An operator of tote warehouses wants a mobile robot that drives the rack aisles by itself, fetches and returns totes, and carries several per trip. Pickers now fetch them from ladders. The operator runs and repairs its own fleet, so its fitters must reach drives and electronics with hand tools, on site.

Racks stand on both sides of each aisle and are two totes deep. Totes are 600 mm long, 400 mm wide and up to 400 mm high. They are stored lengthwise into the rack, and slide on it with a friction of up to 0.5. The halls are dry, at 5 to 40 °C, with cardboard dust. Code labels on the floor mark the way. People may enter the aisles.

The maker welds, cuts, bends and machines metal, assembles electronics, and buys castings, forgings, profiles, plastic parts, gears and coatings from contract suppliers.

| Target or limit | Value |
|---|---|
| Volume | 300 a year |
| Maker's cost | at most €28,000 |
| Totes per trip | 6, each up to 40 kg |
| Rack levels served | 300 to 4,300 mm above the floor |
| Far end of the rear tote | 1,720 mm from the aisle's centre line |
| Free gap between neighbouring totes | 90 mm |
| Aisle width | 1,000 mm; 40 mm clear on each side, also while handling inside the aisle |
| Height; length | at most 5.7 m; 1.75 m |
| Empty mass | at most 600 kg |
| Travel speed, load low | at least 1.6 m/s |
| Lowest to highest level | at most 12 s |
| Floor unevenness under the wheels | 10 mm |
| Supply | 50.4 V; existing docks press with 100 N, 145 mm above the floor |
| Running time | 4 h between charges |
| Access to drives and electronics in the base | within 15 minutes |
| Safety | ISO 3691-4 |

---

**What the racks ask for**

The worst pick is a 40 kg tote in the rear row at the top. Dragging it takes 40 × 9.81 × 0.5 = 196 N, so I design for 100 N on each side of the tote. That pull acts about 4.45 m above the floor, and it tries to tip a robot that may be only 920 mm wide in this aisle. Reach, height and tipping therefore settle the layout.

The robot may be up to 5.7 m high, so the mast can be fixed. A telescopic mast would add a second set of rails and more play at the top, for a low travelling height that nobody needs. One central column would stand between the picking device and the stored totes. I use two columns, 720 mm over both, and pass totes between them. Six trays hang behind the mast. The picking fork rides in front and turns left, right or toward the trays. A fork fixed sideways would need a separate transfer at every tray.

Taking totes from below needs free space under them. Suction would have to pull 196 N on whatever front face a tote has. I run two slim arms past the tote's sides and drop a finger behind it instead.

**Reaching the rear tote from a fork that must turn**

With its arms in, the fork has to turn inside the aisle. I cut its corners so that none lies more than 453 mm from the turn axis. That leaves 47 mm to the racks and about 19 mm to the columns.

The finger's face starts 352 mm from the axis and must pass 1,720 mm, which is 1,368 mm of travel. Two moving stages would need 684 mm each, more than the 645 mm length of the second stage, so they would come apart. Three stages of 467 mm give 1,401 mm and put the finger at 1,753 mm. Each runs on a size 12 profile rail with two blocks 100 mm apart. In the rack the widest point is a belt idler, 273 mm from the middle; the neighbouring tote starts at 290 mm.

One 400 W servo with a 10:1 reducer drives both arms through a cross shaft, so they stay in step. The pulley moves 100 mm per turn: 1.27 N m × 10 × 0.9 / 0.0159 m = 720 N at the first stage. Belts on the first two stages triple the travel, so 240 N, less the arms' own friction, reaches the fingers against 196 N in the rack and 218 N over a tray's ridge. That friction may take 22 N at most, which is still to be worked out and measured. The first-stage belt carries twice its finger's force. The torque limiter of 6 N m on each pulley caps that at about 252 N, against 520 N for the belt.

A finger is laser-cut stainless steel, 5 mm high and 10 mm deep in the direction of pull. With 100 N at its tip, 100 × 98.5 / 83.3 = 118 MPa; at the limiter's 126 N it is 149 MPa, against a yield of about 210 MPa.

The fork sits on a sealed cross-roller ring, 250 mm outside. A 400 W servo turns it through 20:1 and a 27:135 gear pair. Fork and full tote have an inertia of about 5 kg m². Reaching 90 °/s in 0.3 s takes some 26 N m, and the drive gives 75 N m. Shelf and fork plate lie only 26 mm apart, too little for a cable loop, so a slip ring carries motor power, bus and Ethernet.

**Lifting 4.1 m**

The fork floor's lowest position is 264 mm, and a lift of 4,100 mm takes it to 4,364 mm. A screw of that length would whip, and a chain would need oil above the totes. I choose a 30 mm steel-cord toothed belt in each column, both driven by one cross shaft.

I estimate the moving mass at 149 kg with a tote, or 1,462 N. A 1 kW servo with a 30:1 reducer gives 1,690 N at up to 530 mm/s. Its brake must hold 1,462 × 0.0509 / 30 = 2.5 N m at the motor, a rating that the order has yet to name.

Profile rails of nearly 5 m, with the machined faces they need, would use up much of the cost aim. Instead each column is one 6063 extrusion with two hardened 12 mm shafts rolled into its grooves. The same profile holds the belt channel, screw ports and the slot for the trays. Grooved rollers stand 470 mm apart in height. Fork and tote hang 397 mm ahead of the belts and tilt the carriage with 82 × 9.81 × 0.397 = 319 N m, which is 340 N on the loaded roller at each level of each leg. The left rollers guide sideways. The right ones float, so the columns' spacing can't jam the carriage.

The trays are bent 2 mm steel rims and 1.5 mm floors, welded to crossbars. Behind the root the two rims are 55 mm high and carry 90 N m, or about 45 MPa. I estimate 100 MPa locally where they fork round the bar, still to be tested.

**Standing on an uneven floor**

Two drive wheels on the middle axle let the robot turn on the spot, with a castor pair at each end. On a rigid frame a hollow would leave a drive wheel without grip. Sprung wheels would need one preload for both an empty and a full robot. I put each drive wheel and its front castor on a rocker instead. The pivot gives the wheel 285/510 = 56 % of its load, with no spring to set. The rocker's stops let the wheel stand 11.7 mm above or below the castors' line.

Each wheel has a 750 W servo and a 16:1 reducer, for 1.8 m/s. The rated 36 N m on a 95 mm radius gives 758 N for the pair, and the peak 2,105 N. Starting 740 kg at 1 m/s² takes about 885 N with rolling drag.

**Making it at 300 a year**

Chassis, rockers and carriage are mostly laser-cut S235, welded and then machined where bearings, rollers, pins and the mast sit. Castings would need patterns for a few hundred pieces. Fork plates and arm stages are laser-cut 6061, to keep the lifted mass down. The large covers are vacuum-formed ABS, because injection moulds of that size would never pay back here. The lamp panels and the switch well are small enough to mould.

**Cables, assembly and repair**

An energy chain in each column serves the carriage: data on the left, power and the safety lead on the right. A fin on the belt cover keeps belt and chain apart. Each finger's flat cable runs round a sheave and through a small chain on the arm.

The chassis is welded and faced, then fitted with drives, battery and electronics. The columns are shimmed plumb. The equipped carriage is lowered in from above, the top beam closes the mast, and the belts are threaded. Their ends are clamped through windows in the carriage legs, and the rollers are set and locked from inside the same legs, so neither job opens the mast. Each base shell comes off with four screws and slides away lengthwise. The rear screws are reached through holes in the lowest tray.

**Check against the brief**

- Volume: the processes suit 300 a year. Cost: not costed; the bought parts, above all scanners and servo drives, the work and the five small moulds must be summed against €28,000 before release.
- Six totes of 40 kg: met for room, with six trays and a fork each laid out for 400 N. The trays' strength isn't shown until the welds where the rims fork round the bar are worked out for repeated loading and tested.
- Levels: met, 264 to 4,364 mm. Reach: met on a level floor by 33 mm to fetch a tote, and by 24 mm to push one back, since the pushing pads stand 609 mm behind the fingers; any error in where the robot stops comes off both. Tote gap: met as drawn with 17 mm to spare, but errors in the stop along the aisle and in the fork's angle use that up; they and arm sag at full reach are to be tested.
- Aisle: met on a level floor, 65 mm clear when driving and 47 mm when the fork turns, if the robot stands within 7 mm of the centre line then; how closely it follows the floor labels is to be measured.
- Height: met, 5,100 mm. Length: met, 1,560 mm, or about 1,580 mm while the fork swings, which leaves 170 mm for a deeper rear bumper.
- Mass: met, 500 kg.
- Speed: met, 1.8 m/s. Lift: met, about 8.3 s with ramps of 1 m/s².
- Floor: met for the drive wheels, 11.7 mm, but missed for the mast. The rear castors are fixed to the frame, so a dip under one of them can lift it or lean the mast; to be tested. Across their 630 mm, 10 mm can lean the fork 10 / 630 × 4,450 = 71 mm at the top, past the margins for reach and turning, so levelling feet must plumb the mast before the fork turns or reaches out. They must stand at least 350 mm from the middle, or the robot tips more easily; their room, time and cost are to be worked out.
- Supply: met at 50.4 V, with the contact window centred at 145 mm. Under 100 N the contact bracket bends about 1 mm.
- Running time: to be tested. 50.4 V × 42 Ah allows a mean of 529 W over 4 h.
- Access time: to be tested. The leads to the shells' lamps, bumpers and stop button are cut with enough slack to slide a shell back before they are unplugged.
- Halls: not shown. The base has no fan, so the heat under its shells at 40 °C must be worked out, and rails and belts tried in cardboard dust.
- ISO 3691-4: missed, as the trays would hit a person before the rear bumper does. The aisle also leaves 65 mm beside the robot, not the 0.5 m asked where people walk freely, so the buyer must say how entry can be controlled; the rest is to be tested.

Some weak spots are the price of this layout. Empty, the robot resists sideways tipping with about 500 × 9.81 × 0.35 = 1,717 N m. A normal top-level pull takes 196 × 4.45 = 872 N m, but a snagged tote at the drive's full peak would take 333 × 4.45 = 1,482 N m, before the arms' own overhang. That is too close, so the arm pulleys' limiters slip at 6 N m, for 2 × 6 / 0.0159 / 3 = 252 N at the fingers and about 1,120 N m. But if a full tote grips its tray as it does the rack, climbing a 20° ridge at the tray's nose would take 196 × tan 46.6° + 98 = 305 N. The ridge therefore has a flank of 5°, for 218 N. That leaves it only 1 mm high, and whether it still holds a tote in a stop is to be tested. With a full tote at the top I estimate that the tail lifts at about 1.3 m/s², so raised travel is held to 0.8 m/s and 0.6 m/s². Full trays load mainly the rear castors, and a start toward the nose shifts more load onto them. At 1 m/s² I estimate that the tyres then need a friction of about 0.6; this too is to be tested, and a dusty floor may ask for a gentler start. Braking tail first unloads the drive wheels likewise, so that stopping distance, measured on a dusty floor, must fit the scanners' field.

The scanners don't see a wedge before the nose and one beside each wheel, so after a near stop the robot waits for its start button and creeps off. The trays end 12 mm behind the rear bumper and would hit a person first, so the bumper must reach out past them by more than the robot needs to stop from a creep, and still let it dock. Its depth, and the room for it at the docks, are to be worked out. The carriage passes their noses with under 6 mm at its screw heads. Both are held by the same columns, so this gap depends on the rollers' setting and on how true the trays are welded; those tolerances have yet to be set. Sway of the mast is still to be measured.

The model below still lacks the levelling feet and the deeper bumper. I won't release it until both are in.

design.py (build123d, millimetres) builds the pieces and their assembly, and ends with product, the parts list, where each made piece names the folder of its shop programs. Its other words: bodies: what moves as one, the first standing still; joins: how the copies of a body hold; joints: a tree, each at 0 in the pose drawn; stops: copies that meet at the end of a range; couples: gears, screws, belts and cables; rolls: how it runs on the floor; cables: drawn only; order: each copy with the way it comes from, and how far; show: about six seconds of the product at work; along: threaded on before the wire is fixed; carries: the load of its use; yearly: how many are made in a year; spec: the ratings, loads, sizes and flows of such a product; drives: what moves each axis; tools: tool points with their payload. Part 1 of 5:

FILE: design.py
"""Tote-picking warehouse robot with a fixed twin mast and a double-deep telescopic fork.

The origin lies on the floor under the wheel axle. The nose is at -x, the trays at +x, the robot's left at -y."""

import math
from functools import cache

from build123d import *


# ---------------------------------------------------------------- Standard sizes
PITCH = {3: 0.5, 4: 0.7, 5: 0.8, 6: 1, 8: 1.25, 10: 1.5, 12: 1.75}
CLEAR = {3: 3.4, 4: 4.5, 5: 5.5, 6: 6.6, 8: 9, 10: 11, 12: 13.5}
CAP_HEAD = {3: 5.5, 4: 7, 5: 8.5, 6: 10, 8: 13, 10: 16, 12: 18}
HEX_KEY = {3: 2, 4: 2.5, 5: 3, 6: 4, 8: 5, 10: 6, 12: 8}
NUTS, THIN_NUT = {4: (7, 3.2), 8: (13, 6.8)}, 4  # across flats, height; height of a thin nut M8
SERVO = {60: (50, 70, 14, 30, 5), 80: (70, 90, 19, 35, 6)}  # flange: pilot, bolt circle, shaft, shaft length, screw
SERVO_FLANGE = 8
MOTORS = {"Wheel": (80, 150), "Lift": (80, 175), "Turn": (60, 130), "Arm": (60, 130)}  # flange, length
FIT, BEARING_FIT, BUSH_FIT = 0.02, 0.01, 0.07  # interference of a bearing in its seat, of one on its shaft, and of a bush
DOWEL_SEAT = 9.97  # reamed for a 10 m6 dowel
SIDES = {"left": -1, "right": 1}
PX, NX, PY, NY, UP, DOWN = (1, 0, 0), (-1, 0, 0), (0, 1, 0), (0, -1, 0), (0, 0, 1), (0, 0, -1)
CUT = Mode.SUBTRACT

# ---------------------------------------------------------------- Base shells
# An end in plan, nose toward +x: tip, half width, radius of the end, radius of the corner.
BODY = {"rear": (765, 430, 1050, 165), "front": (753, 421, 650, 170)}
SKIRT = {"rear": (772, 432, 1050, 165), "front": (764, 432, 650, 160)}
REAR_CROWN = (760, 428, 1050, 165)
WALL, DRAFT, SEAM = 3, 1.5, 1
RIM_Z, SKIRT_Z, BAND_Z, DECK_Z, DECK_PAD_Z = 18, 56, 142, 205, 208
SKIRT_ROOT = 3
NOSE_DECK, NOSE_SLOPE = (135, 163), 1.5  # a point of the front deck (x, z), and its fall toward the nose
FENDER = ((190, 54), (87, DECK_Z))
WELL_X, WELL_HALF, WELL_Z = (140, 335), 350, 148
DECK_NOTCH = (250, 185)  # lets the front shell slide off past the lowered turn drive: to x, half width
DECK_COVER_Z, DECK_COVER_RAMP, DECK_POSTS = (200, 138), (-88, -130), ((-66, 172), (-235, 172))  # it stays on the chassis and fills the notch
SWITCH_WELL, SWITCH_WELL_DRAFT = ((303, 475), (-392, -308), (170, 200)), 2  # sunk into the rear deck, beside the lowest tray
WELL_POSTS, ISOLATOR_AT, ISOLATOR_DIAL = ((313, -382), (313, -318), (465, -350)), (362, -350), 44
WELL_BUTTONS = {"Start button": (443, -369), "Brake release button": (443, -331)}
ARCH_R = 104
COLUMN_NOTCH = (192, 266, 362)  # to x, from y, to y
CHARGE_WINDOW = (94, 100, 190)  # width, from z, to z
# The lamp window: bottom and top z, its end on the side (x below, x above), its end on the nose or tail (y below, y above).
LAMP_WINDOW = {"rear": (62, 147, (448, 511), (272, 292)), "front": (60, 135, (465, 405), (255, 288))}
LAMP_SLIT = {"rear": (128, 139), "front": (122, 135)}
TAIL_SLIT_Y = (59, 300)  # the rear slit runs on along the tail's band, up to the charging window
LAMP_Z = {"rear": 96, "front": 88}
LAMP_RUN = {"rear": (4, 32), "front": (-42, 38)}  # first lamp from the start of the corner, pitch
LAMP_D, LAMP_BODY, PANEL_NUT = 29, 22, 27
PANEL_WALL, PANEL_FIELD, PANEL_FRAME, SLIT_FRAME, PANEL_LAP = 2.3, 1.2, 16, 10, 8
BUMPER_FROM, BUMPER_Z = {"rear": 618, "front": 585}, (21, 35)
POSTS = {"rear": ((235, 200), (660, 215)), "front": ((310, 240), (585, 205))}
BUMPER_LEAD = (70, 32.5)  # y and z of the hole behind each bumper
POST_D = 16
STOP_BUTTON_X, PANEL_HOLE = 705, 22.5  # 22 mm panel hole to IEC 60947-5-1

# ---------------------------------------------------------------- Chassis
PLATE = 10
FLOOR_Z, FLOOR_TOP, FRAME_TOP = 20, 30, 150
SIDE_Y = (284, 294)
CROSS_X, CROSS_HALF = (-90, 265), 358
PAD_T, FACING, SHIM_T = 15, 1, 1  # pads and feet are faced from thicker plate
PAD_TOP = FRAME_TOP + PAD_T
CASTOR_X, CASTOR_Y, CASTOR_H = (-510, 570), 315, 95  # the front pair ride on the rockers, the rear pair on the frame
CASTOR_D, CASTOR_TRAIL, CASTOR_HOLES, CASTOR_PLATE, CASTOR_PLATE_T = 65, 25, 66, 88, 4
BRIDGE_T, BRIDGE_HALF, BRIDGE_W = 10, 76, 96
SCANNER_R, SCANNER_ANGLE, SCANNER_Z = {"rear": 131, "front": 137}, 47, {"rear": 116, "front": 108}  # about each corner's centre, close behind the slit
SCANNER_PLATE_T, SCANNER_HOLES, SCANNER_BRIDGE_HOLES, SCANNER_FOOT_HOLES = 3, 28, 30, (-8, 8)

# ---------------------------------------------------------------- Wheels and rockers
AXLE_Z, WHEEL_D, HUB_D, WHEEL_Y, WHEEL_W = 95, 190, 160, 378, 50
HUB_WEB, HUB_FACE_D, HUB_FACE_SEAT, HUB_FACE_PCD, HUB_PCD = (14, 24), 150, 43, 122, 42
WHEEL_REDUCER_L, WHEEL_REDUCER_PCD, WHEEL_REDUCER_PILOT, WHEEL_RATIO = 95, 80, 60, 16
ROCKER_Y, PIVOT_X, PIVOT_D, END_THREAD = (362, 374), -225, 30, 18
PIN_ROOT, PIN_COLLAR, PIN_THREAD, PIN_WASHER = (24, 9), (56, 8), 24, (44, 8)  # diameter and length
PIN_PLAY, PIN_FLOAT, BUSH_BORE = 0.06, 0.4, 30.06  # the bush is sold E7, and closes to H7 when it is pressed in
BOSS_D, BOSS_L, BUSH, BUSH_FLANGE_D = 50, 72, (38, 21, 4), 46  # bush: outside, length, flange
ROCKER_TAIL, ROCKER_GAP = 160, 12  # the wheel may stand 12 above or below the line of the castors
ROCKER_BUFFER, ROCKER_WINDOW = (25, 15), 40  # under the tail; round the lift shaft's end screw
ROCKER_BUFFER_AT = (ROCKER_TAIL - ROCKER_BUFFER[0] / 2, sum(ROCKER_Y) / 2)

# ---------------------------------------------------------------- Mast
HEIGHT, BEAM_T, CAP_T = 5100, 15, 33
COLUMN_W, COLUMN_Y = 190, (295, 360)
FOOT_Z = PAD_TOP + SHIM_T
FOOT_TOP = FOOT_Z + PAD_T
COLUMN_TOP = HEIGHT - BEAM_T - CAP_T
COLUMN_L = COLUMN_TOP - FOOT_TOP
TRACK_D, TRACK_X, TRACK_Y = 12, (38, 160), 304
PORTS, PORT_THREAD, COLUMN_WEB = ((12, 346), (176, 309), (175, 350)), 28, 4
SLOT_Y, SLOT_NUT_X = 334, (178, 186)  # slot 8 for M8 slot nuts
STRIP_X, STRIP_Y, STRIP_L, STRIP_HOOK = 78, (315, 317), 4690, (165, 168, 322)  # the cover ends below the idler's yoke
STRIP_SCREW_Y, STRIP_FIN, FIN_PLAY = 319.5, (146, 148), 0.2
FOOT_BOLTS = [(x, y) for x in (-55, -25, 215, 245) for y in (312, 345)]
FOOT_DOWELS = ((-40, 328), (230, 328))
LOW_BUFFER, TOP_BUFFER, TOP_BUFFER_H = (134, 282), (63, 303), 15
MAST_CHAIN, MAST_CHAIN_WALL, MAST_CHAIN_R = (15, 27), (2.5, 3.5), 35  # height and width, their walls, bend radius
CHAIN_AT, CHAIN_BEND_Z, CHAIN_END_Z = (67, 331.5), 440, 509  # the run that hangs from the carriage
CHAIN_FIXED_X, CHAIN_FIXED_Z, CHAIN_END, CHAIN_HOLES = CHAIN_AT[0] + 2 * MAST_CHAIN_R, FOOT_TOP + COLUMN_L / 2, 26, 12
CHAIN_BOSS, CHAIN_THREAD = (12, 5), 9  # on the moving end: width and height
DUCT, DUCT_X, DUCT_Z, LOOM_ENTRY = (26, 10), 94, (FOOT_TOP + 42, CHAIN_FIXED_Z), 16  # the loom comes in through the belt cover, above the foot

# ---------------------------------------------------------------- Lift drive
LIFT, LIFT_RATIO = 4100, 30
LIFT_X, LIFT_Z, BELT_Y, IDLER_Z = 104, 90, 334, 4936
LIFT_TEETH, LIFT_PITCH, LIFT_PULLEY_D, LIFT_PULLEY_W, LIFT_BELT_W, LIFT_BELT_T = 40, 8, 100.5, 33, 30, 2.6
LIFT_SHAFT_D, LIFT_SHAFT_HALF, LIFT_KEY = 30, 350, (8, 7, 28, 4)  # key to DIN 6885: width, height, length, depth in the shaft
LIFT_BEARING, HOUSING_SPIGOT, HOUSING_D, HOUSING_PCD, HOUSING_L = (30, 62, 16), 70, 100, 86, 20
END_WASHER, BEARING_FLOAT, SPACER_TUBE = (44, 5), 1.5, (38, 3.6)
LIFT_BOX = (90, 111, 80, 72)  # right-angle reducer: cube, centre to motor face, motor flange, hole pitch
GEAR_BRACKET_T, GEAR_BRACKET_HOLES = 5, ((-28, 48), (28, 48))
IDLER_BEARING, IDLER_SHIM, IDLER_SPACER_D, IDLER_SPACER_BORE = (15, 35, 11), (21, 1), 20, 15.2
YOKE, YOKE_Y, YOKE_TOP, YOKE_SCREWS = (44, LIFT_PULLEY_W + 2 * IDLER_SHIM[1] + 0.1, 32), (-28, 21), 5028, 12  # length, gap, bridge; inner and outer face; it can rise 17
TENSION_SCREW = 80
AXLE_D, AXLE_HEAD, AXLE_HOLES = 14.98, (36, 3), 26  # g6: the inner rings stand still, and slide on
BRIDGE_X, BRIDGE_Y, BRIDGE_Z, BRIDGE_FOOT = (50, 170), (58, 266), 113, 24  # the cable bridge over the lift shaft, to its inner faces
BRIDGE_SCREWS, TIE_X, TIE, TIE_LOOP = ((184, 90), (184, 234)), (60, 158), (4.8, 1.2), (58, 13)  # tie: width and thickness; what it encloses

# ---------------------------------------------------------------- Trays and crossbars
TRAY_PITCH = 492
LEVELS = [245] + [1025 + k * TRAY_PITCH for k in range(8)]
TRAYS = 6
TRAY_X = (162, 790)
TRAY_HALF, RIM_H, RIM_T, RIM_R, TRAY_FLOOR_T = 232, 55, 2, 16, 1.5
TRAY_LIP = (24, 1.05)  # length and height of the ridge that keeps a tote on its tray
RIM_HEEL = (19, 5, 45)  # reach under the crossbar, depth below it, and length of the taper behind it
DRIVER_HOLE = 7  # in the tray floor, over each screw of the rear shell
END_BLOCK, END_BOLTS = (28, 45, 60), 16
BAR, BAR_WALL, BAR_HALF = (25, 40), 2.5, SLOT_Y - END_BLOCK[1] / 2

# ---------------------------------------------------------------- Carriage
SHELF_Z, SHELF_R = (211, 226), 168
LEG_Y, LEG_X, LEG_TOP = (284, 292), (36, 152), 945
LEG_NOSE, LEG_STEP_Z = 12, (490, 718)
ROLLER_Z, ROLLER_OFFSET, ROLLER_STUD, ROLLER_SEAT = (275, 745), 21.8, 17, 8.1
ROLLERS = [(x, z) for x in (TRACK_X[0] + ROLLER_OFFSET, TRACK_X[1] - ROLLER_OFFSET) for z in ROLLER_Z]
LUG_X, LUG_Y, LUG_Z = (54, 72), 312, (925, 937)  # it passes 10 ahead of the idler's yoke
SWITCH_LUG_X, SWITCH_LUG_T, LUG_SENSOR = (133, 151), 6, (142, 303.5)  # it passes 7 behind the yoke
ANCHOR_Z, ANCHOR_L, ANCHOR_TEETH, ANCHOR_ENDS = 642, 66, 8, (-34, 34)  # one anchor for each end of the belt
ANCHOR_BACK, ANCHOR_TOOTH, BELT_CLAMP_T, BELT_CLAMP_L = 71, 3.4, 5, 136
CLAMP_FROM_Y, CLAMP_Y, CLAMP_SCREWS = 252, 268, (-22, 0, 22)  # the screws lie inside the leg, clear of the column
SERVICE_WINDOW_X = 96  # the window reaches from the belt's back to here
LEG_CABLE_HOLES, GROMMET_D = ((CHAIN_AT[0], 550), (104, 250), (128, 690)), 26
TUBE, TUBE_WALL, TUBE_Z = (100, 160), 5, 770
TUBE_X = LEG_X[1] - TUBE[0]
COVER_X, COVER_Z, COVER_HALF = (-37, 40), (720, 965), 293
COVER_POSTS = [(y, z) for y in (-240, 240) for z in (795, 905)]
SKIN = 1.5
REAR_SCREWS_Y, REAR_SCREWS_Z, LEG_SCREWS_Z = (-200, -78, 78, 200), 787, (527, 673)
LEG_COVER_Y, LEG_COVER_KINK = 226, (485, 600)
PANEL_T = 2

# ---------------------------------------------------------------- Fork turn
TURN_X, TURN_RATIO = -345, 20
RING, RING_PCD, RING_STEP, RING_SEAT = (160, 250, 23), (180, 230), 4, (212, 2)  # the seat in the shelf: outside and depth
RING_Z = SHELF_Z[1] - RING_SEAT[1]
TURN_MODULE, TURN_TEETH, BACKLASH, TURN_GEAR_Z = 2, (135, 27), 0.08, (230, 252)
PINION_R, PINION_ANGLE, PINION_SHOULDER, PINION_W = TURN_MODULE * sum(TURN_TEETH) / 2, 32, 19.5, 19
SMALL_BOX = (62, 73, 60, 48)
TURN_PIN_R, TURN_PIN_AT, TURN_RANGE, TURN_SPARE, TURN_HOME_AT = 152, 75, 180, 1, 165
TURN_STOP, TURN_BUFFER_Z = (24, 24, 12), 241
CABLE_SLOT, LOW_SENSOR = ((104, -262), (-270, -118)), (64, 275)
SLIP_RING, SLIP_RING_Z, SLIP_FLANGE, SLIP_PCD = 80, (168, 244), (108, 4), 96  # the stator, which hangs in the shelf
SLIP_ROTOR, SLIP_HEAD, SLIP_ROTOR_HOLES = 70, (26, 9), 50  # the rotor's flange under the fork plate, and the head that its leads leave by

# ---------------------------------------------------------------- Fork, about its own turn axis
FORK_PLAN = ((283, 345), (323, 295), (323, -183), (348, -205), (348, -265), (321, -312), (262, -370))
FORK_Z, FORK_DRAFT, FORK_OPEN, MOUTH = (232, 470), 1, (218, 274), (274, 465)
FORK_PLATE_Z, WALL_X, WALL_Y, WALL_TOP = (252, 262), (277, 285), (-330, 328), 464
WALL_SCREWS_Y, BLOCK_SCREWS = (-290, -100, 90, 270), ((-120, 455), (200, 455))
SHELL_BLOCK = (30, 24, 20)
FLOOR_HALF, FLOOR_Y, FLOOR_RIM_Z, FLOOR_LIP_Z = 213.5, (-366, 272.5), 322, 237
FLARE_Y, FLARE, FLARE_Z = -332, (30, 16), (270, 313)  # each rim's nose: length and angle
FLOOR_STUDS = [(x, y) for x in (-175, 175) for y in (-300, 215)]
CAMERA_Y, CAMERA_HOLES, LOAD_SENSOR_AT, ARM_SENSOR_AT = -348, 60, (-60, 288), (280, 400)
ARM_SHAFT_AT, ARM_SHAFT_D, ARM_RATIO, ARM_KEY = (305, 293), 12, 10, (4, 4, 25, 2.5)
ARM_BOX_RISE, ARM_BOX_WHEEL, ARM_BOX_GEARS = 45, 26, (8, 24)  # the motor's axis above the shaft, the last wheel's radius and faces
ARM_TEETH, ARM_PULLEY_D, ARM_BELT_X, ARM_BELT_T, ARM_IDLER_Y = 20, 30.7, (258, 273), 2, -308
ARM_CLUTCH, ARM_COLLAR = (44, 30), (24, 10)  # each pulley's torque limiter, and the collar with its set screw: diameter and length
WALL_CABLE_HOLE, FLAT_CABLE_HOLE_Y = (314, 388), -245
ARM_BEARING, ARM_BEARING_FLANGE = (12, 28, 8), 1.5

# ---------------------------------------------------------------- Telescopic arms, as they stand when drawn in
STROKE = 467
STAGE_X = {0: WALL_X, 1: (256, 264), 2: (235, 243), 3: (218, 222)}
STAGE_Y = {1: (-290, 305), 2: (-340, 305), 3: (-345, 300)}
STAGE_Z = {1: (345, 420), 2: (410, 448), 3: (318, 455)}
GUIDE_Z = {0: 365, 1: 397, 2: 425}  # the size 12 rail on each stage
BLOCKS_Y, BLOCK_L, BLOCK_HOLES, BLOCK_THREAD, WASHER_PLATE = (172, 272), 45.4, 20, 3.5, (26, 1)
RAIL_STOP, RAIL_STOP_GRIP = (10, 27, 11), 6
RAIL_STOPS_Y = (BLOCKS_Y[0] - BLOCK_L / 2 - STROKE - RAIL_STOP[0] / 2, BLOCKS_Y[1] + BLOCK_L / 2 + RAIL_STOP[0] / 2)
RAIL_Y = (RAIL_STOPS_Y[0] - RAIL_STOP[0] / 2, RAIL_STOPS_Y[1] + RAIL_STOP[0] / 2)  # it runs on under both stops
RAIL_HOLES_Y = [sum(RAIL_Y) / 2 + 25 * k for k in range(-12, 13)]
RAIL_SCREWS_Y = [RAIL_HOLES_Y[k] for k in (0, 1, 2, 3, 4, 5, 6, 10, 15, 20, 24)]  # closest where the blocks stand at full reach
STAGE_IDLERS_Y, STAGE_IDLER_D, STAGE_BELT = {1: (-253, 279.5), 2: (-312.5, 287.5)}, 22.7, (10, 1.65, 4)  # belt: width, thickness, above the stage
STAGE_IDLER_H, SHEAVE_H, IDLER_HEAD = 15, 11, 6
CLAMP_AHEAD_Y, CLAMP_BEHIND_Y = {1: -220, 2: -280}, 245  # where each belt is fast to the stage before and the stage after
STAGE_CLAMP, STAGE_CLAMP_HOLES, STAGE_PAD_T = (36, 21), 12, 4
FLAT_CABLE, FLAT_CABLE_Z, CABLE_CLIP = (6, 1.2), STAGE_Z[1][1] + STAGE_IDLER_H + SHEAVE_H / 2, (16, 9, 6.5)
DRIVE_LUG_Y, DRIVE_LUG_HOLES, DRIVE_LUG_Z, DRIVE_LUG_X, DRIVE_LUG_FOOT = 245, 24, 333, (245, 274), 8
DRIVE_CLAMP_L, DRIVE_CLAMP_HOLES = 64, 40
PUSHER, PUSHER_AT, PUSHER_HOLES = (81, 12, 32), (263, 371), 16
LEDGE, LEDGE_LIP, LEDGE_Y, LEDGE_Z, LEDGE_SCREWS = (16, 20, 2), 8, (-290, 140), 316, (175, 16)  # screws: pitch and height
RIB, RIB_R, RIB_Y, RIB_Z, RIB_SCREWS = 10, 1.5, (-345, 221), 445, 260  # lies below the belt, 5 under the plate's edge
ARM_CHAIN, ARM_CHAIN_WALL, ARM_CHAIN_R, ARM_CHAIN_PITCH, ARM_CHAIN_X, ARM_CHAIN_BEND_Y = (9, 9), (1.3, 1.3), 28, 15, 230, 268
CHAIN_TAB, HANGER, HANGER_Y, HANGER_HOLES = (16, 3), (18, 30), -280, 18
FINGER_PLUG, FINGER_PLUG_AT = (24, 14, 12), (-225, 353)
TIP_BLOCK, TIP_Y, TIP_SLOT, TIP_SCREWS, TIP_SET_SCREW = (30, 50, 56), -370, (8, 18.6), (38, 20), 42
FINGER_Z, FINGER_L, FINGER_W, FINGER_T, FINGER_MOTOR_D = 353, 108, 10, 5, 22

# ---------------------------------------------------------------- Electrics
TRAY_PLATE_X, TRAY_PLATE_HALF, TRAY_PLATE_Z = (-670, -110), 185, (38, 43)
PLATE_SPACER = TRAY_PLATE_Z[0] - FLOOR_TOP
TRAY_PLATE_SPACERS = [(x, y) for x in (-655, -485, -125) for y in (-173, 173)]
BATTERY, BATTERY_X, BATTERY_HOLES, BATTERY_TRAY_T = (260, 350, 150), 560, (278, 280), 2
BATTERY_POLES, BATTERY_SIGNAL_Y = (40, 112), -100  # y, and z above its foot
CHARGER_X, CHARGER_BRACKET_T, CHARGER_HOLES, CHARGER_FOOT, CHARGER_RISE = 716, 3, 60, 22, 20
BOARD, BOARD_HOLES, BOARD_SPACER = (100, 64, 1.6), (92, 56), 6
BOARD_PLUGS = {"supply": (42, 11), "bus": (42, -11), "left motor": (-42, 11), "right motor": (-42, -11), "right home": (-20, 26), "load": (-4, 26), "left home": (7, 26),
               "front left": (-27, -26), "front right": (-15, -26), "rear left": (-3, -26), "rear right": (9, -26)}
BASE_BOARD_AT, FORK_BOARD_AT = (-580, -90), (40, 330)
EAR = 3
UNITS = {  # length, width, height, cooling fins
    "Servo drive": (140, 80, 42, 5), "Computer": (150, 110, 46, 9), "Safety controller": (200, 90, 55, 0), "Converter": (130, 65, 36, 4),
    "Braking resistor": (140, 40, 22, 2), "Contactor": (70, 46, 56, 0), "Main fuse": (70, 32, 30, 0), "Isolator": (64, 60, 50, 0),
    "Fuse box": (160, 70, 50, 0), "Fuse block": (100, 50, 40, 0), "Camera coupler": (48, 22, 20, 0),
}
SOCKET_PITCH = 19
SOCKETS = {  # one for each lead, along one or both upper edges
    "Servo drive": (("power", "link", "bus in", "bus out"), ("motor", "input 1", "input 2", "safety in", "safety out")),
    "Computer": (("floor camera", "depth camera", "battery", "bus", "24 V", "lamp board"),),
    "Safety controller": (("right wheel", "lift", "left wheel", "coil 1", "coil 2", "mirror", "start", "bus in", "24 V", "bus out"),
                          ("mast", "rear right", "rear bumper", "rear left", "front right", "front left", "stop button", "front bumper")),
    "Converter": (("input", "output"),),
    "Fuse block": (("bus out", "computer", "brake release", "lamp board"), ("input", "safety", "bus in")),
    "Braking resistor": (("lead",),), "Contactor": (("in", "coil", "out"), ("mirror link", "mirror")), "Main fuse": (("in", "out"),), "Isolator": (("out", "in", "logic"),),
    "Fuse box": (("logic", "plus", "minus"), ("converter", "right wheel", "lift", "left wheel", "mast")),
    "Camera coupler": (("out", "in"),),
}
ON_PLATE = {"Servo drive": ((-205, -115), (-205, 115), (-205, 0)), "Computer": ((-390, -112),), "Safety controller": ((-420, 118),), "Converter": ((-390, 8),),
            "Braking resistor": ((-575, 45),), "Fuse block": ((-560, -16),)}
BAY_X = 345
IN_BAY = {"Main fuse": (((BAY_X, -70), 0),), "Contactor": (((BAY_X, -135), 180), ((BAY_X, -205), 180)), "Isolator": ((ISOLATOR_AT, 180),), "Fuse box": (((BAY_X, 150), 90),)}  # under the rear shell: place and turn
ON_CARRIAGE = {"Servo drive": ((-110, 850), (110, 850)), "Camera coupler": ((0, 792),)}
SWITCH_L, SWITCH_GAP = 30, 2
# The end switches see cap and foot from 60 away, 35 or more before the buffers touch, and stay 10 or more clear of them then.
TOP_SWITCH_Z, LOW_SWITCH_Z, TURN_SWITCH_Z = LUG_Z[1] + THIN_NUT + 1, SHELF_Z[0] - THIN_NUT - 1, SHELF_Z[1] + THIN_NUT
FLOOR_CAMERA, FLOOR_CAMERA_HOLES, CAMERA_POST, CAMERA_WINDOW = (64, 64, 58), 76, 80, (100, 60)  # its lens stands 104 above the floor


# ================================================================ Features
def rad(degrees):
    return math.radians(degrees)


def polar(r, degrees):
    return r * math.cos(rad(degrees)), r * math.sin(rad(degrees))


def circle_of(pcd, count, start=0):
    return [polar(pcd / 2, start + 360 * k / count) for k in range(count)]


def square_of(a, b=None, about=(0, 0)):
    return [(about[0] + i * a / 2, about[1] + j * (b or a) / 2) for i, j in ((-1, -1), (1, -1), (1, 1), (-1, 1))]


def pair_of(pitch, about=(0, 0)):
    return [(about[0] + i * pitch / 2, about[1]) for i in (-1, 1)]


def both_sides(spots):
    return [(x, s * y) for x, y in spots for s in (-1, 1)]


def level(spots, z):
    return [(x, y, z) for x, y in spots]


def aim(at, way, x=None):
    """The place at a point whose z points that way."""
    return Plane(origin=at, z_dir=way, x_dir=x).location


def block(x, y, z, mode=Mode.ADD):
    """A box between three pairs of limits."""
    with Locations((sum(x) / 2, sum(y) / 2, sum(z) / 2)):
        Box(abs(x[1] - x[0]), abs(y[1] - y[0]), abs(z[1] - z[0]), mode=mode)


def patch(x, y, r=0, mode=Mode.ADD):
    """A rectangle between two pairs of limits, with corners of radius r."""
    with Locations((sum(x) / 2, sum(y) / 2)):
        size = abs(x[1] - x[0]), abs(y[1] - y[0])
        RectangleRounded(*size, r, mode=mode) if r else Rectangle(*size, mode=mode)


def discs(d, spots, mode=Mode.ADD):
    with Locations(*spots):
        Circle(d / 2, mode=mode)


def outline(points, r=0):
    """A face through corner points; a corner's third number, or else r, is its radius."""
    face = Face(Wire.make_polygon([(p[0], p[1], 0) for p in points]))
    for p in points:
        if radius := p[2] if len(p) > 2 else r:
            face = face.fillet_2d(radius, [min(face.vertices(), key=lambda v: math.hypot(v.X - p[0], v.Y - p[1]))])
    return face if face.normal_at().Z > 0 else -face


def rods(d, spots, way, length, mode=Mode.ADD):
    with Locations(*[aim(p, way) for p in spots]):
        Cylinder(d / 2, length, align=(Align.CENTER, Align.CENTER, Align.MIN), mode=mode)


def rod(d, z, mode=Mode.ADD):
    rods(d, [(0, 0, z[0])], UP, z[1] - z[0], mode)


def drill(d, spots, way, depth):
    rods(d, spots, way, depth, CUT)


def tap(m, spots, way, depth, blind=False):
    """Tapped holes; a blind one is drilled three pitches deeper than its thread."""
    drill(m, spots, way, depth)
    if blind:
        drill(round(m - PITCH[m] + 0.01, 1), spots, way, depth + 3 * PITCH[m])


def countersink(m, spots, way, depth):
    """Clearance holes for ISO 10642 screws."""
    drill(CLEAR[m], spots, way, depth)
    with Locations(*[aim(p, way) for p in spots]):
        Cone(1.12 * m, 0.5 * m, 0.62 * m, align=(Align.CENTER, Align.CENTER, Align.MIN), mode=CUT)


def counterbore(m, spots, way, depth, head):
    drill(CLEAR[m], spots, way, depth)
    drill(CAP_HEAD[m] + 1.5, spots, way, head)


def turned(profile, mode=Mode.ADD):
    """A body of revolution about z from (radius, z) corners."""
    revolve(Plane.XZ * outline(profile), Axis.Z, mode=mode)


def folded(points, t, r):
    """The section of a strip of thickness t that lies left of a line through the points, bent at inside radius r."""
    line = [Vector(*p) for p in points]
    ways = [(b - a).normalized() for a, b in zip(line, line[1:])]
    normals = [Vector(-w.Y, w.X) for w in ways]
    near, far = [(*points[0], 0)], [(*tuple(line[0] + normals[0] * t)[:2], 0)]
    for p, u, v, m, n in zip(line[1:], ways, ways[1:], normals, normals[1:]):
        left, q = u.cross(v).Z > 0, p + (m + n) * (t / (1 + m.dot(n)))
        near.append((p.X, p.Y, r + t * left))
        far.append((q.X, q.Y, r + t * (not left)))
    return outline([*near, (*points[-1], 0), (*tuple(line[-1] + normals[-1] * t)[:2], 0), *far[::-1]])


def strip(section, plane, span):
    """A section drawn on a plane, extruded between two distances from it."""
    extrude(plane.offset(span[0]) * section, span[1] - span[0], dir=plane.z_dir)


def round_two(a, ra, b, rb):
    """The face that a taut band encloses round two circles."""
    ahead, lean = math.degrees(math.atan2(b[1] - a[1], b[0] - a[0])), math.degrees(math.acos((ra - rb) / math.dist(a, b)))
    on_a = [Vector(*a) + Vector(*polar(ra, ahead + k)) for k in (lean, 180, -lean)]
    on_b = [Vector(*b) + Vector(*polar(rb, ahead + k)) for k in (-lean, 0, lean)]
    return Face(Wire([Edge.make_three_point_arc(*on_a), Edge.make_line(on_a[2], on_b[0]), Edge.make_three_point_arc(*on_b), Edge.make_line(on_b[2], on_a[0])]))


def ears(name, about=(0, 0), turn=0):
    return [(about[0] + x, about[1] + y) for x, y in circle_of(UNITS[name][0] + 12, 2, turn)]


# ================================================================ Base shells and lamps
def corner_of(end):
    """The centre of an end's corner arc, and the angle at which the corner begins."""
    tip, half, big, corner = end
    start = math.degrees(math.asin((half - corner) / (big - corner)))
    return (tip - big + (big - corner) * math.cos(rad(start)), half - corner), start


def on_plan(end, inset, run):
    """A point of an end's outline, run along it from the start of the corner, and the direction of its normal."""
    tip, _, big, corner = end
    centre, start = corner_of(end)
    centre, r = (centre, corner - inset) if run >= 0 else ((tip - big, 0), big - inset)
    angle = start + math.degrees(run / r)
    return Vector(*centre) + Vector(*polar(r, angle)), Vector(*polar(1, angle))


def plan(end, inset=0, back=-60):
    """One end of the base seen from above, from x = back to its tip."""
    tip, half, _, corner = end
    (cx, cy), start = corner_of(end)
    a, b, c = [(cx + x, cy + y) for x, y in (polar(corner - inset, k) for k in (start, (start + 90) / 2, 90))]
    low = lambda p: (p[0], -p[1])
    rear = (back, half - inset)
    return Face(Wire([Edge.make_line(low(rear), low(c)), Edge.make_three_point_arc(low(c), low(b), low(a)), Edge.make_three_point_arc(low(a), (tip - inset, 0), a),
                      Edge.make_three_point_arc(a, b, c), Edge.make_line(c, rear), Edge.make_line(rear, low(rear))]))


def mound(end, top, r, inset, lids=()):
    """A drafted mound on an end's outline, under the given planes, with rounded upper edges."""
    with BuildPart() as part:
        extrude(plan(end, inset - RIM_Z * math.tan(rad(DRAFT))), top - inset, taper=DRAFT)
        for lid in lids:
            split(bisect_by=lid.offset(-inset), keep=Keep.BOTTOM)
        tops = [f for f in part.faces() if f.normal_at().Z > 0.3]
        fillet([e for e in part.edges() if any(e in f.edges() for f in tops) and e.center().Z > 1 and e.center().X > -45], r - inset)
    return part.part


def nose_deck():
    return Plane(origin=(NOSE_DECK[0], 0, NOSE_DECK[1]), x_dir=(1, 0, -math.tan(rad(NOSE_SLOPE))), z_dir=(math.sin(rad(NOSE_SLOPE)), 0, math.cos(rad(NOSE_SLOPE))))


@cache
def shell_form(which, inset):
    """A shell's outer shape, or with inset = WALL the tool that it is drawn over."""
    slope = inset * math.tan(rad(22.5))
    if which == "rear":
        mounds = [mound(SKIRT[which], SKIRT_Z, 9, inset), mound(BODY[which], BAND_Z, 9, inset), mound(REAR_CROWN, DECK_Z, 18, inset)]
    else:
        (x0, z0), (x1, z1) = FENDER
        ramp = Plane(origin=(x0, 0, z0), z_dir=(z1 - z0, 0, x0 - x1))
        mounds = [mound(BODY[which], DECK_Z, 28, inset, [nose_deck()]), mound(SKIRT[which], SKIRT_Z, 9, inset), mound(REAR_CROWN, DECK_Z, 18, inset, [ramp])]
    with BuildPart() as part:
        add(mounds[0])
        if which == "front":  # the well that the turn motor sinks into, and a flat under each nose screw
            with BuildSketch(Plane.XY.offset(WELL_Z - inset)):
                patch((WELL_X[0] - 60, WELL_X[1] + slope), (-WELL_HALF - slope, WELL_HALF + slope), 20 + slope)
            extrude(amount=25, taper=-45, mode=CUT)
            fillet([e for e in part.edges(Select.LAST) if e.center().Z > WELL_Z + 1 and abs(nose_deck().to_local_coords(e.center()).Z + inset) < 0.1], 15 - inset)
            fillet([e for e in part.edges() if abs(e.center().Z - WELL_Z + inset) < 0.01 and e.center().X < WELL_X[1] + 5 and abs(e.center().Y) < WELL_HALF + 5], 6 + inset)
            with Locations(*level(both_sides(POSTS[which][1:]), WELL_Z - inset)):
                Cone(12 + inset * math.tan(rad(7)), 36 + inset * math.tan(rad(7)), 6, align=(Align.CENTER, Align.CENTER, Align.MIN), mode=CUT)
        add(mounds[1:])
        if which == "front":  # a bevel in the root of the skirt
            with BuildSketch(Plane.XY.offset(SKIRT_Z - 1 - inset)):
                add(plan(BODY[which], inset - SKIRT_ROOT - math.sqrt(2) * slope))
            extrude(amount=8, taper=45)
        if which == "rear":  # the raised middle of the deck
            with BuildSketch(Plane.XY.offset(DECK_Z - inset)):
                add(plan((725, 260, 1015, 40), inset * math.tan(rad(10)), back=COLUMN_NOTCH[0] + 14 + inset * math.tan(rad(10))))
            extrude(amount=DECK_PAD_Z - DECK_Z, taper=70)
    return part.part


def lamp_window(which, side, grow=0, z=None):
    """The lamp window as two faces that overlap on the corner, one seen from the side and one from the end.
    grow lengthens it, z gives it other heights."""
    z0, z1, *ends = LAMP_WINDOW[which]
    (low, high), (cx, cy), corner = z or (z0, z1), corner_of(BODY[which])[0], BODY[which][3]
    views = []
    for (below, above), middle, sign in zip(ends, (cx, cy), (1, side)):
        start, lap = lambda h: sign * (below + (above - below) * (h - z0) / (z1 - z0) - grow), sign * (middle + 0.74 * corner)
        views.append(outline([(start(low), low), (lap, low), (lap, high), (start(high), high)], 4.5))
    return Plane.XZ.offset(-side * (cy + 40)) * views[0], Plane.YZ.offset(cx + 40) * views[1]


def lamp_prisms(which, side, grow=0, z=None):
    return [extrude(view, 200, dir=way) for view, way in zip(lamp_window(which, side, grow, z), ((0, side, 0), PX))]


def lamp_opening(which, side, grow=0, z=None):
    from_side, from_end = lamp_prisms(which, side, grow, z)
    return from_side + from_end


def wheel_arch():
    return Plane.XZ * round_two((0, AXLE_Z), ARCH_R, (0, 0), ARCH_R)


def column_notch(side):
    return outline(square_of(COLUMN_NOTCH[0] + 20, COLUMN_NOTCH[2] - COLUMN_NOTCH[1], (COLUMN_NOTCH[0] / 2 - 10, side * sum(COLUMN_NOTCH[1:]) / 2)), 4.5)


def charge_window():
    width, z0, z1 = CHARGE_WINDOW
    return Plane.YZ * outline(square_of(width, z1 - z0, (0, (z0 + z1) / 2)), 4.5)


def tail_slit(side):
    return Plane.YZ * outline(square_of(TAIL_SLIT_Y[1] - TAIL_SLIT_Y[0], LAMP_SLIT["rear"][1] - LAMP_SLIT["rear"][0], (side * sum(TAIL_SLIT_Y) / 2, sum(LAMP_SLIT["rear"]) / 2)), 4.5)


def switch_window(grow=0):
    (x0, x1), (y0, y1), _ = SWITCH_WELL
    return outline(square_of(x1 - x0 + 2 * (grow - WALL), y1 - y0 + 2 * (grow - WALL), ((x0 + x1) / 2, (y0 + y1) / 2)), 5 + grow)


def deck_notch():
    return outline(square_of(DECK_NOTCH[0] + 20, 2 * DECK_NOTCH[1], (DECK_NOTCH[0] / 2 - 10, 0)), 4.5)


def shell(which):
    """Vacuum-formed, nose toward +x, with its openings routed."""
    outer, inner, opening = shell_form(which, 0), shell_form(which, WALL), {side: lamp_opening(which, side) for side in SIDES.values()}
    with BuildPart() as part:
        add(outer)
        add(inner, mode=CUT)
        block((SEAM / 2, 900), (-500, 500), (RIM_Z, 300), Mode.INTERSECT)
        for side in SIDES.values():
            extrude(Pos(0, side * 400, 0) * wheel_arch(), 50, dir=(0, side, 0), mode=CUT)
            add(opening[side], mode=CUT)
        if which == "rear":
            for side in SIDES.values():
                extrude(Pos(0, 0, DECK_Z - 10) * column_notch(side), 20, mode=CUT)
                extrude(Pos(700, 0, 0) * tail_slit(side), 80, dir=PX, mode=CUT)
            extrude(Pos(735, 0, 0) * charge_window(), 50, dir=PX, mode=CUT)
            extrude(Pos(0, 0, DECK_Z - 10) * switch_window(), 20, mode=CUT)
        else:
            extrude(Pos(0, 0, WELL_Z - 10) * deck_notch(), DECK_Z, mode=CUT)
            drill(PANEL_HOLE, [(STOP_BUTTON_X, 0, DECK_Z)], DOWN, 75)
        drill(CLEAR[5], level(both_sides(POSTS[which]), DECK_PAD_Z + 1), DOWN, 70)
        drill(3.5, [(SKIRT[which][0], *BUMPER_LEAD)], NX, 12)
    return part.part


def make_rear_shell():
    return shell("rear")


def make_front_shell():
    return shell("front")


def lamp_seats(which, side):
    """The places of the four lamps on a panel's field, with z outward."""
    (first, pitch), z, lean = LAMP_RUN[which], LAMP_Z[which], math.tan(rad(DRAFT))
    seats = [on_plan(BODY[which], WALL + PANEL_FIELD + (z - RIM_Z) * lean, first + k * pitch) for k in range(4)]
    return [aim((p.X, side * p.Y, z), (n.X, side * n.Y, lean), (-side * n.Y, n.X, 0)) for p, n in seats]


def nut_depth(which, k):
    """How far behind its seat a lamp's nut meets the hollow back of the panel."""
    (first, pitch), inset = LAMP_RUN[which], WALL + PANEL_FIELD + PANEL_WALL
    point, normal = on_plan(BODY[which], inset, first + k * pitch)
    return PANEL_WALL + max((point - on_plan(BODY[which], inset, first + k * pitch + s * PANEL_NUT / 2)[0]).dot(normal) for s in (-1, 1))


def behind_wall(which, depth):
    """The room that begins so far behind the inner face of a shell's drafted wall."""
    return extrude(plan(BODY[which], WALL + depth - RIM_Z * math.tan(rad(DRAFT))), DECK_Z, taper=DRAFT)


def lamp_field(which, side, grow, depths):
    """The room of a panel's field between two depths, as two solids that overlap on the corner."""
    low, high = LAMP_WINDOW[which][0] + 8 - grow, LAMP_SLIT[which][0] - 7 + grow
    layer = behind_wall(which, depths[0]) - behind_wall(which, depths[1])
    return [prism & layer for prism in lamp_prisms(which, side, grow - PANEL_FRAME, (low, high))]


def panel_hollows(which, side):
    """The sunken field, and at the tail the scanner's slit; at the nose that lies between panel and deck."""
    slit = [prism - behind_wall(which, PANEL_WALL) for prism in lamp_prisms(which, side, -SLIT_FRAME, LAMP_SLIT[which])]
    return lamp_field(which, side, 0, (-1, PANEL_FIELD)) + slit * (which == "rear")


def lamp_panel(which, side, drilled=True):
    """Bonded behind a window: a framed field with four lamps, and the scanner's slit above it."""
    (low, high, *_), slit = LAMP_WINDOW[which], LAMP_SLIT[which]
    face, back, reach = behind_wall(which, 0), behind_wall(which, PANEL_WALL), lamp_opening(which, side, PANEL_LAP, (low - PANEL_LAP, slit[0]))
    if which == "rear":
        reach += lamp_opening(which, side, -6, (slit[0] - 10, high - 0.5))
    floors, hollows = lamp_field(which, side, PANEL_WALL, (PANEL_FIELD, PANEL_FIELD + PANEL_WALL)), panel_hollows(which, side)
    with BuildPart() as part:
        add(face)
        add(back, mode=CUT)
        add(reach, mode=Mode.INTERSECT)
        for floor in floors:
            add(floor)
        for hollow in hollows:
            add(hollow, mode=CUT)
        if drilled:
            with Locations(*lamp_seats(which, side)):
                Cylinder(LAMP_BODY / 2 + 0.25, 10, mode=CUT)
    return part.part


def make_rear_left_lamp_panel():
    return lamp_panel("rear", -1)


def make_rear_right_lamp_panel():
    return lamp_panel("rear", 1)


def make_front_left_lamp_panel():
    return lamp_panel("front", 1)


def make_front_right_lamp_panel():
    return lamp_panel("front", -1)


def make_lamp():
    with BuildPart() as part:
        turned([(0, -14), (LAMP_BODY / 2, -14), (LAMP_BODY / 2, 0), (LAMP_D / 2, 0), (LAMP_D / 2, 3, 1), (11.5, 3), (11.5, 2), (7, 3.5, 12), (0, 3.5)])
    return part.part


def bumper(which):
    """A pressure-sensitive rubber edge along the skirt."""
    skirt = mound(SKIRT[which], SKIRT_Z, 9, 0)
    with BuildPart() as part:
        extrude(Pos(0, 0, BUMPER_Z[0]) * plan(SKIRT[which], -6), BUMPER_Z[1] - BUMPER_Z[0])
        fillet(part.edges().filter_by(Plane.XY), 5)
        split(bisect_by=Plane.YZ.offset(BUMPER_FROM[which]))
        add(skirt, mode=CUT)
    return part.part


def make_rear_bumper():
    return bumper("rear")


def make_front_bumper():
    return bumper("front")


def post(top):
    with BuildPart() as part:
        rod(POST_D, (0, top - WALL - FLOOR_Z))
        tap(5, [(0, 0, top - WALL - FLOOR_Z)], DOWN, 12, blind=True)
    return part.part


def make_rear_post():
    return post(DECK_PAD_Z)


def make_front_post():
    return post(WELL_Z)


def make_stop_button():
    with BuildPart() as part:
        with BuildSketch():
            patch((-30, 20), (-24, 24), 8)
        extrude(amount=7)
        turned([(0, -38), (9.5, -38), (9.5, -12), (11, -12), (11, 0), (12, 0), (12, 24), (16, 24), (16, 32, 4), (0, 33)])
    return part.part


def make_push_button():
    with BuildPart() as part:
        turned([(0, -34), (9.5, -34), (9.5, -12), (11, -12), (11, 0), (14.5, 0), (14.5, 9, 1), (11, 9), (11, 7), (0, 7)])
    return part.part


def switch_well_form(inset):
    """The well's outer shape, or with inset = WALL its hollow."""
    low, top = SWITCH_WELL[2]
    with BuildPart() as part:
        extrude(Pos(0, 0, top - low) * switch_window(WALL - inset), top - low - inset, dir=DOWN, taper=SWITCH_WELL_DRAFT)
        fillet(part.faces().sort_by()[0].edges(), WALL + 1 - inset)
    return part.part

def make_switch_well():
    """Stands on the chassis under the deck's window, so that the rear shell slides off over isolator and buttons"""
    outer, inner = switch_well_form(0), switch_well_form(WALL)
    with BuildPart() as part:
        add(outer)
        add(inner, mode=CUT)
        for d, spots in ((ISOLATOR_DIAL + 2, [ISOLATOR_AT]), (PANEL_HOLE, WELL_BUTTONS.values()), (CLEAR[4], WELL_POSTS)):
            drill(d, level(spots, 0), UP, WALL)
    return part.part


def make_deck_cover():
    """Follows the fender down into the well, under the turn drive"""
    (top, low), (knee, foot), half = DECK_COVER_Z, DECK_COVER_RAMP, DECK_NOTCH[1] - SEAM
    with BuildPart() as part:
        strip(folded([(SEAM + 1 - DECK_NOTCH[0], low), (foot, low), (knee, top), (-SEAM / 2, top)], SKIN, 3), Plane.XZ, (-half, half))
        for spot, z in zip(DECK_POSTS, DECK_COVER_Z):
            drill(CLEAR[5], level(both_sides([spot]), z), UP, SKIN)
    return part.part


def make_panel_nut():
    with BuildPart() as part:
        extrude(outline(circle_of(PANEL_NUT / math.cos(rad(22.5)), 8, 22.5)), 5)
        rod(22, (0, 5), CUT)
    return part.part


# ================================================================ Standard parts
def hex_socket(m, top, depth):
    extrude(Pos(0, 0, top) * outline(circle_of(HEX_KEY[m] / math.cos(rad(30)), 6)), -depth, mode=CUT)


def shank(m, length):
    lead = min(0.12 * m, 0.6)
    return [(0, -length), (m / 2 - lead, -length), (m / 2, lead - length)]


def make_cap_screw(m, length):
    r = CAP_HEAD[m] / 2
    with BuildPart() as part:
        turned([*shank(m, length), (m / 2, 0), (r, 0), (r, 0.9 * m), (r - 0.09 * m, m), (0, m)])
        hex_socket(m, m, 0.55 * m)
    return part.part


def make_button_screw(m, length):
    r, h = {3: 2.85, 4: 3.8, 5: 4.75, 6: 5.25, 8: 7}[m], 0.55 * m
    with BuildPart() as part:
        turned([*shank(m, length), (m / 2, 0), (r, 0), (r, 0.15 * h), (0.9 * r, 0.4 * h), (0.4 * r, h), (0, h)])
        hex_socket(m - 1 if m < 7 else m - 2, h, 0.6 * h) if m > 3 else rod(2, (0.4 * h, h), CUT)
    return part.part


def make_sunk_screw(m, length):
    with BuildPart() as part:
        turned([*shank(m, length), (m / 2, -0.62 * m), (1.12 * m, 0), (0, 0)])
        hex_socket(m, 0, 0.44 * m)
    return part.part


def make_set_screw(m, length):
    with BuildPart() as part:
        turned([*shank(m, length), (m / 2, 0), (0, 0)])
        extrude(outline(circle_of(0.55 * m, 6)), -0.4 * length, mode=CUT)
    return part.part


def make_nut(m, thin=0):
    flats, height = NUTS[m][0], thin or NUTS[m][1]
    with BuildPart() as part:
        extrude(outline(circle_of(flats / math.cos(rad(30)), 6)), height)
        rod(m, (0, height), CUT)
    return part.part


def make_dowel(d, length):
    with BuildPart() as part:
        turned([(0, 0), (0.4 * d, 0), (d / 2, 0.1 * d), (d / 2, length - 0.1 * d), (0.4 * d, length), (0, length)])
    return part.part


def make_key(width, height, length, _depth):
    """Wider than its shaft's keyway by the grip of a P9 fit."""
    with BuildPart() as part:
        with BuildSketch():
            SlotOverall(length, width + FIT)
        extrude(amount=height)
    return part.part


def make_spacer(m, length):
    """A hexagon spacer with a stud below and a tapped hole above."""
    with BuildPart() as part:
        extrude(outline(circle_of(1.85 * m + 0.6, 6)), length)
        rod(m, (-m - 2, 0))
        drill(m, [(0, 0, length)], DOWN, min(length - 1, 10))
    return part.part


def make_buffer(d, height, m):
    with BuildPart() as part:
        turned([(0, -m - 2), (m / 2, -m - 2), (m / 2, 0), (d / 2, 0), (d / 2, height, 1), (0, height)])
    return part.part


def ring(bore, outside, width):
    with BuildPart() as part:
        rod(outside, (0, width))
        rod(bore, (0, width), CUT)
    return part.part


def race_of(bearing):
    return bearing[0] + 0.32 * (bearing[1] - bearing[0])


def ball_row(bearing, play=0):
    """The balls are drawn as one ring"""
    with Locations((0, 0, bearing[2] / 2)):
        Torus((bearing[0] + bearing[1]) / 4, 0.15 * (bearing[1] - bearing[0]) + play, mode=CUT if play else Mode.ADD)


def make_inner_ring(bearing, tight=0, balls=False):
    with BuildPart() as part:
        rod(race_of(bearing), (0, bearing[2]))
        rod(bearing[0] - tight, (0, bearing[2]), CUT)
        if balls:
            ball_row(bearing)
    return part.part


def make_outer_ring(bearing, flange=0, balls=False):
    with BuildPart() as part:
        rod(bearing[1], (0, bearing[2]))
        if flange:
            rod(bearing[1] + 2.5, (0, flange))
        rod(race_of(bearing) + 0.1, (0, bearing[2]), CUT)
        if balls:
            ball_row(bearing, 0.05)
    return part.part


def make_switch():
    """M8 barrel; its sensing face lies at z = 0 and looks up."""
    with BuildPart() as part:
        rod(8, (-SWITCH_L, 0))
    return part.part


def make_belt(span, d_a, d_b, width, t):
    """A toothed belt from the origin along x, drawn from its back to the roots of its teeth."""
    with BuildPart() as part:
        extrude(round_two((0, 0), d_a / 2 + t, (span, 0), d_b / 2 + t), width)
        extrude(round_two((0, 0), d_a / 2, (span, 0), d_b / 2), width, mode=CUT)
    return part.part


def grooves(d, teeth, pitch):
    """The diameter and the centres of a timing pulley's round grooves."""
    groove = {8: 5.2, 5: 3}[pitch]
    return groove, circle_of(d - 0.36 * groove, teeth)


def toothed(d, teeth, pitch, z, flange):
    """A flanged timing pulley's rim between two heights."""
    groove, spots = grooves(d, teeth, pitch)
    turned([(0, z[0]), (d / 2 + flange, z[0]), (d / 2 + flange, z[0] + 1), (d / 2, z[0] + 1), (d / 2, z[1] - 1), (d / 2 + flange, z[1] - 1), (d / 2 + flange, z[1]), (0, z[1])])
    drill(groove, level(spots, z[0] + 1), UP, z[1] - z[0] - 2)


def keyway(d, key, z):
    """A hub's keyway toward +x."""
    block((0, d / 2 + key[1] - key[3] + 0.3), [s * (key[0] + FIT) / 2 for s in (-1, 1)], z, CUT)


def spur_teeth(teeth, start=0):
    """The outline of an involute gear of 20 degrees, with a tooth at the start angle."""
    pitch = TURN_MODULE * teeth / 2
    base, tip, root, fillet = pitch * math.cos(rad(20)), pitch + TURN_MODULE, pitch - 1.25 * TURN_MODULE, 0.25 * TURN_MODULE
    unwound = lambda r: math.tan(math.acos(min(base / r, 1))) - math.acos(min(base / r, 1))
    half = lambda r: math.degrees((math.pi * TURN_MODULE / 2 - BACKLASH) / (2 * pitch) + unwound(pitch) - unwound(r))
    flank, edges = (root + fillet, pitch, tip), []
    foot = half(flank[0]) + math.degrees(fillet / root)
    for k in range(teeth):
        middle = start + 360 * k / teeth
        rising, falling = [polar(r, middle - half(r)) for r in flank], [polar(r, middle + half(r)) for r in flank[::-1]]
        floor = [falling[-1], polar(root, middle + foot), polar(root, middle + 360 / teeth - foot), polar(flank[0], middle + 360 / teeth - half(flank[0]))]
        edges += [Edge.make_three_point_arc(*rising), Edge.make_line(rising[-1], falling[0]), Edge.make_three_point_arc(*falling), *map(Edge.make_line, floor, floor[1:])]
    return Face(Wire(edges))


def chain_loop(section, walls, r, low, high):
    """An energy chain that bends about z, with two runs toward -x of the given lengths, at y = -r and y = r."""
    for (height, width), mode in ((section, Mode.ADD), ([size - 2 * wall for size, wall in zip(section, walls)], CUT)):
        near, far = r - height / 2, r + height / 2
        bends = [Edge.make_three_point_arc((0, -k), (k, 0), (0, k)) for k in (near, far)]
        runs = [Wire.make_polygon([(0, s * near, 0), (-length, s * near, 0), (-length, s * far, 0), (0, s * far, 0)], close=False) for s, length in ((-1, low), (1, high))]
        extrude(Face(Wire([*bends, *runs[0].edges(), *runs[1].edges()])), width / 2, both=True, mode=mode)


# ================================================================ Servo motors and reducers
def servo_holes(size):
    return circle_of(SERVO[size][1], 4, 45)


def make_servo_case(size, length):
    """Its flange lies at z = 0; behind it stator and encoder cap, with one socket for the hybrid cable at the end."""
    pilot, _, shaft, _, m = SERVO[size]
    half = size / 2
    with BuildPart() as part:
        extrude(outline(square_of(size), 4), -SERVO_FLANGE)
        with BuildSketch(Plane.XY.offset(-SERVO_FLANGE)):
            Rectangle(size, size)
            with Locations(*square_of(size)):
                Rectangle(0.42 * size, 0.42 * size, mode=CUT)
        extrude(amount=SERVO_FLANGE + 26 - length)
        rod(size - 14, (-length, 26 - length))
        block((12, half), (-15, 15), (4 - length, 24 - length))
        rod(pilot - 0.05, (0, 3))
        rod(shaft + 0.1, (12 - length, 3), CUT)
        rod(0.55 * size + 1, (-0.55 * length - 1, -13), CUT)
        drill(CLEAR[m], level(servo_holes(size), 0), DOWN, SERVO_FLANGE)
    return part.part


def make_servo_rotor(size, length):
    _, _, shaft, reach, _ = SERVO[size]
    with BuildPart() as part:
        rod(shaft, (13 - length, reach))
        rod(0.55 * size, (-0.55 * length, -14))
        block((0, shaft / 2 + 2), (-2.5, 2.5), (7, reach - 2))
    return part.part


def motor_seat(size, at, way):
    """A reducer's pilot bore, tapped holes and room for its input hub; way points out toward the motor."""
    pilot, _, shaft, reach, m = SERVO[size]
    face, inward = Plane(origin=at, z_dir=way), tuple(-v for v in way)
    drill(pilot, [at], inward, 4)
    drill(shaft + 12.1, [at], inward, reach + 6)
    drill(m, [face.from_local_coords(p) for p in level(servo_holes(size), 0)], inward, 14)


def make_reducer_input(size, length):
    """The keyed hub for the motor's shaft, and the pinion on it, from the motor's face inward."""
    _, _, shaft, reach, _ = SERVO[size]
    with BuildPart() as part:
        rod(shaft + 12, (5, reach + 5))
        rod(12, (reach + 5, length - 0.1))
        rod(shaft, (5, reach + 1), CUT)
        block((0, shaft / 2 + 2.3), (-2.5, 2.5), (5, reach), CUT)
    return part.part


def make_wheel_reducer():
    with BuildPart() as part:
        rod(90, (22 - WHEEL_REDUCER_L, 0))
        extrude(Pos(0, 0, -WHEEL_REDUCER_L) * outline(square_of(80), 4), 22)
        rod(WHEEL_REDUCER_PILOT - 0.05, (0, 11))
        rod(56.1, (-12, 11), CUT)
        rod(66.1, (-40, -12), CUT)
        rod(12.1, (-WHEEL_REDUCER_L, 0), CUT)
        motor_seat(80, (0, 0, -WHEEL_REDUCER_L), DOWN)
        drill(6, level(circle_of(WHEEL_REDUCER_PCD, 6, 30), 0), DOWN, 11)
    return part.part


def make_wheel_reducer_output():
    face = WHEEL_Y + HUB_WEB[0] - ROCKER_Y[0]
    with BuildPart() as part:
        rod(66, (-39.9, -12.1))
        rod(56, (-12.1, face))
        rod(27.95, (face, face + 5))
        drill(6, level(circle_of(HUB_PCD, 6), face), DOWN, 14)
    return part.part


def make_angle_reducer(box, shaft, m):
    """A right-angle reducer: output along z, motor toward +x, tapped holes in its upper face and its back."""
    cube, neck, size, pitch = box
    half = cube / 2
    with BuildPart() as part:
        extrude(outline(square_of(cube), 4), half, both=True)
        rods(size - 4, [(half, 0, 0)], PX, neck - half - 16)
        extrude(Plane.YZ.offset(neck - 16) * outline(square_of(size), 4), 16, dir=PX)
        rod(shaft + 14.1, (-half, half), CUT)
        rod(shaft + 28.1, (-12, 12), CUT)
        drill(12.1, [(0, 0, 0)], PX, neck)
        motor_seat(size, (neck, 0, 0), PX)
        drill(m, level(square_of(pitch), half), DOWN, 12)
        drill(m, [(-half, y, z) for y, z in square_of(pitch - 16)], PX, 9)
    return part.part


def make_angle_input(box, shaft):
    return make_reducer_input(box[2], box[1] - shaft / 2 - 14)


def make_hollow_output(box, shaft, key):
    half = box[0] / 2 + 2
    with BuildPart() as part:
        rod(shaft + 14, (-half, half))
        rod(shaft + 28, (-11.9, 11.9))
        rod(shaft, (-half, half), CUT)
        keyway(shaft, key, (-half, half))
    return part.part


def make_arm_reducer():
    """A parallel-shaft reducer: output along z, the motor beside it toward +x on the lower face, tapped holes in its back."""
    cube, _, size, pitch = SMALL_BOX
    half, (low, top) = cube / 2, ARM_BOX_GEARS
    with BuildPart() as part:
        with BuildSketch():
            patch((-half, ARM_BOX_RISE + half), (-half, half), 4)
        extrude(amount=half, both=True)
        rod(ARM_SHAFT_D + 14.1, (-half, half), CUT)
        for x, r in ((0, ARM_BOX_WHEEL), (ARM_BOX_RISE, ARM_BOX_RISE - ARM_BOX_WHEEL)):
            drill(2 * r + 0.2, [(x, 0, low - 0.1)], UP, top - low + 0.2)
        drill(12.1, [(ARM_BOX_RISE, 0, -half)], UP, half + low)
        motor_seat(size, (ARM_BOX_RISE, 0, -half), DOWN)
        drill(5, [(-half, y, z) for y, z in square_of(pitch - 16)], PX, 9)
    return part.part


def make_arm_reducer_input():
    """The gear train is drawn as this disc and one on the output"""
    low, top = (SMALL_BOX[0] / 2 + z for z in ARM_BOX_GEARS)
    hub = make_reducer_input(SMALL_BOX[2], top)
    with BuildPart() as part:
        add(hub)
        rod(2 * (ARM_BOX_RISE - ARM_BOX_WHEEL) - 0.2, (low, top))
    return part.part


def make_arm_reducer_output():
    half = SMALL_BOX[0] / 2 + 2
    with BuildPart() as part:
        rod(ARM_SHAFT_D + 14, (-half, half))
        rod(2 * ARM_BOX_WHEEL, ARM_BOX_GEARS)
        rod(ARM_SHAFT_D, (-half, half), CUT)
        keyway(ARM_SHAFT_D, ARM_KEY, (-half, half))
    return part.part
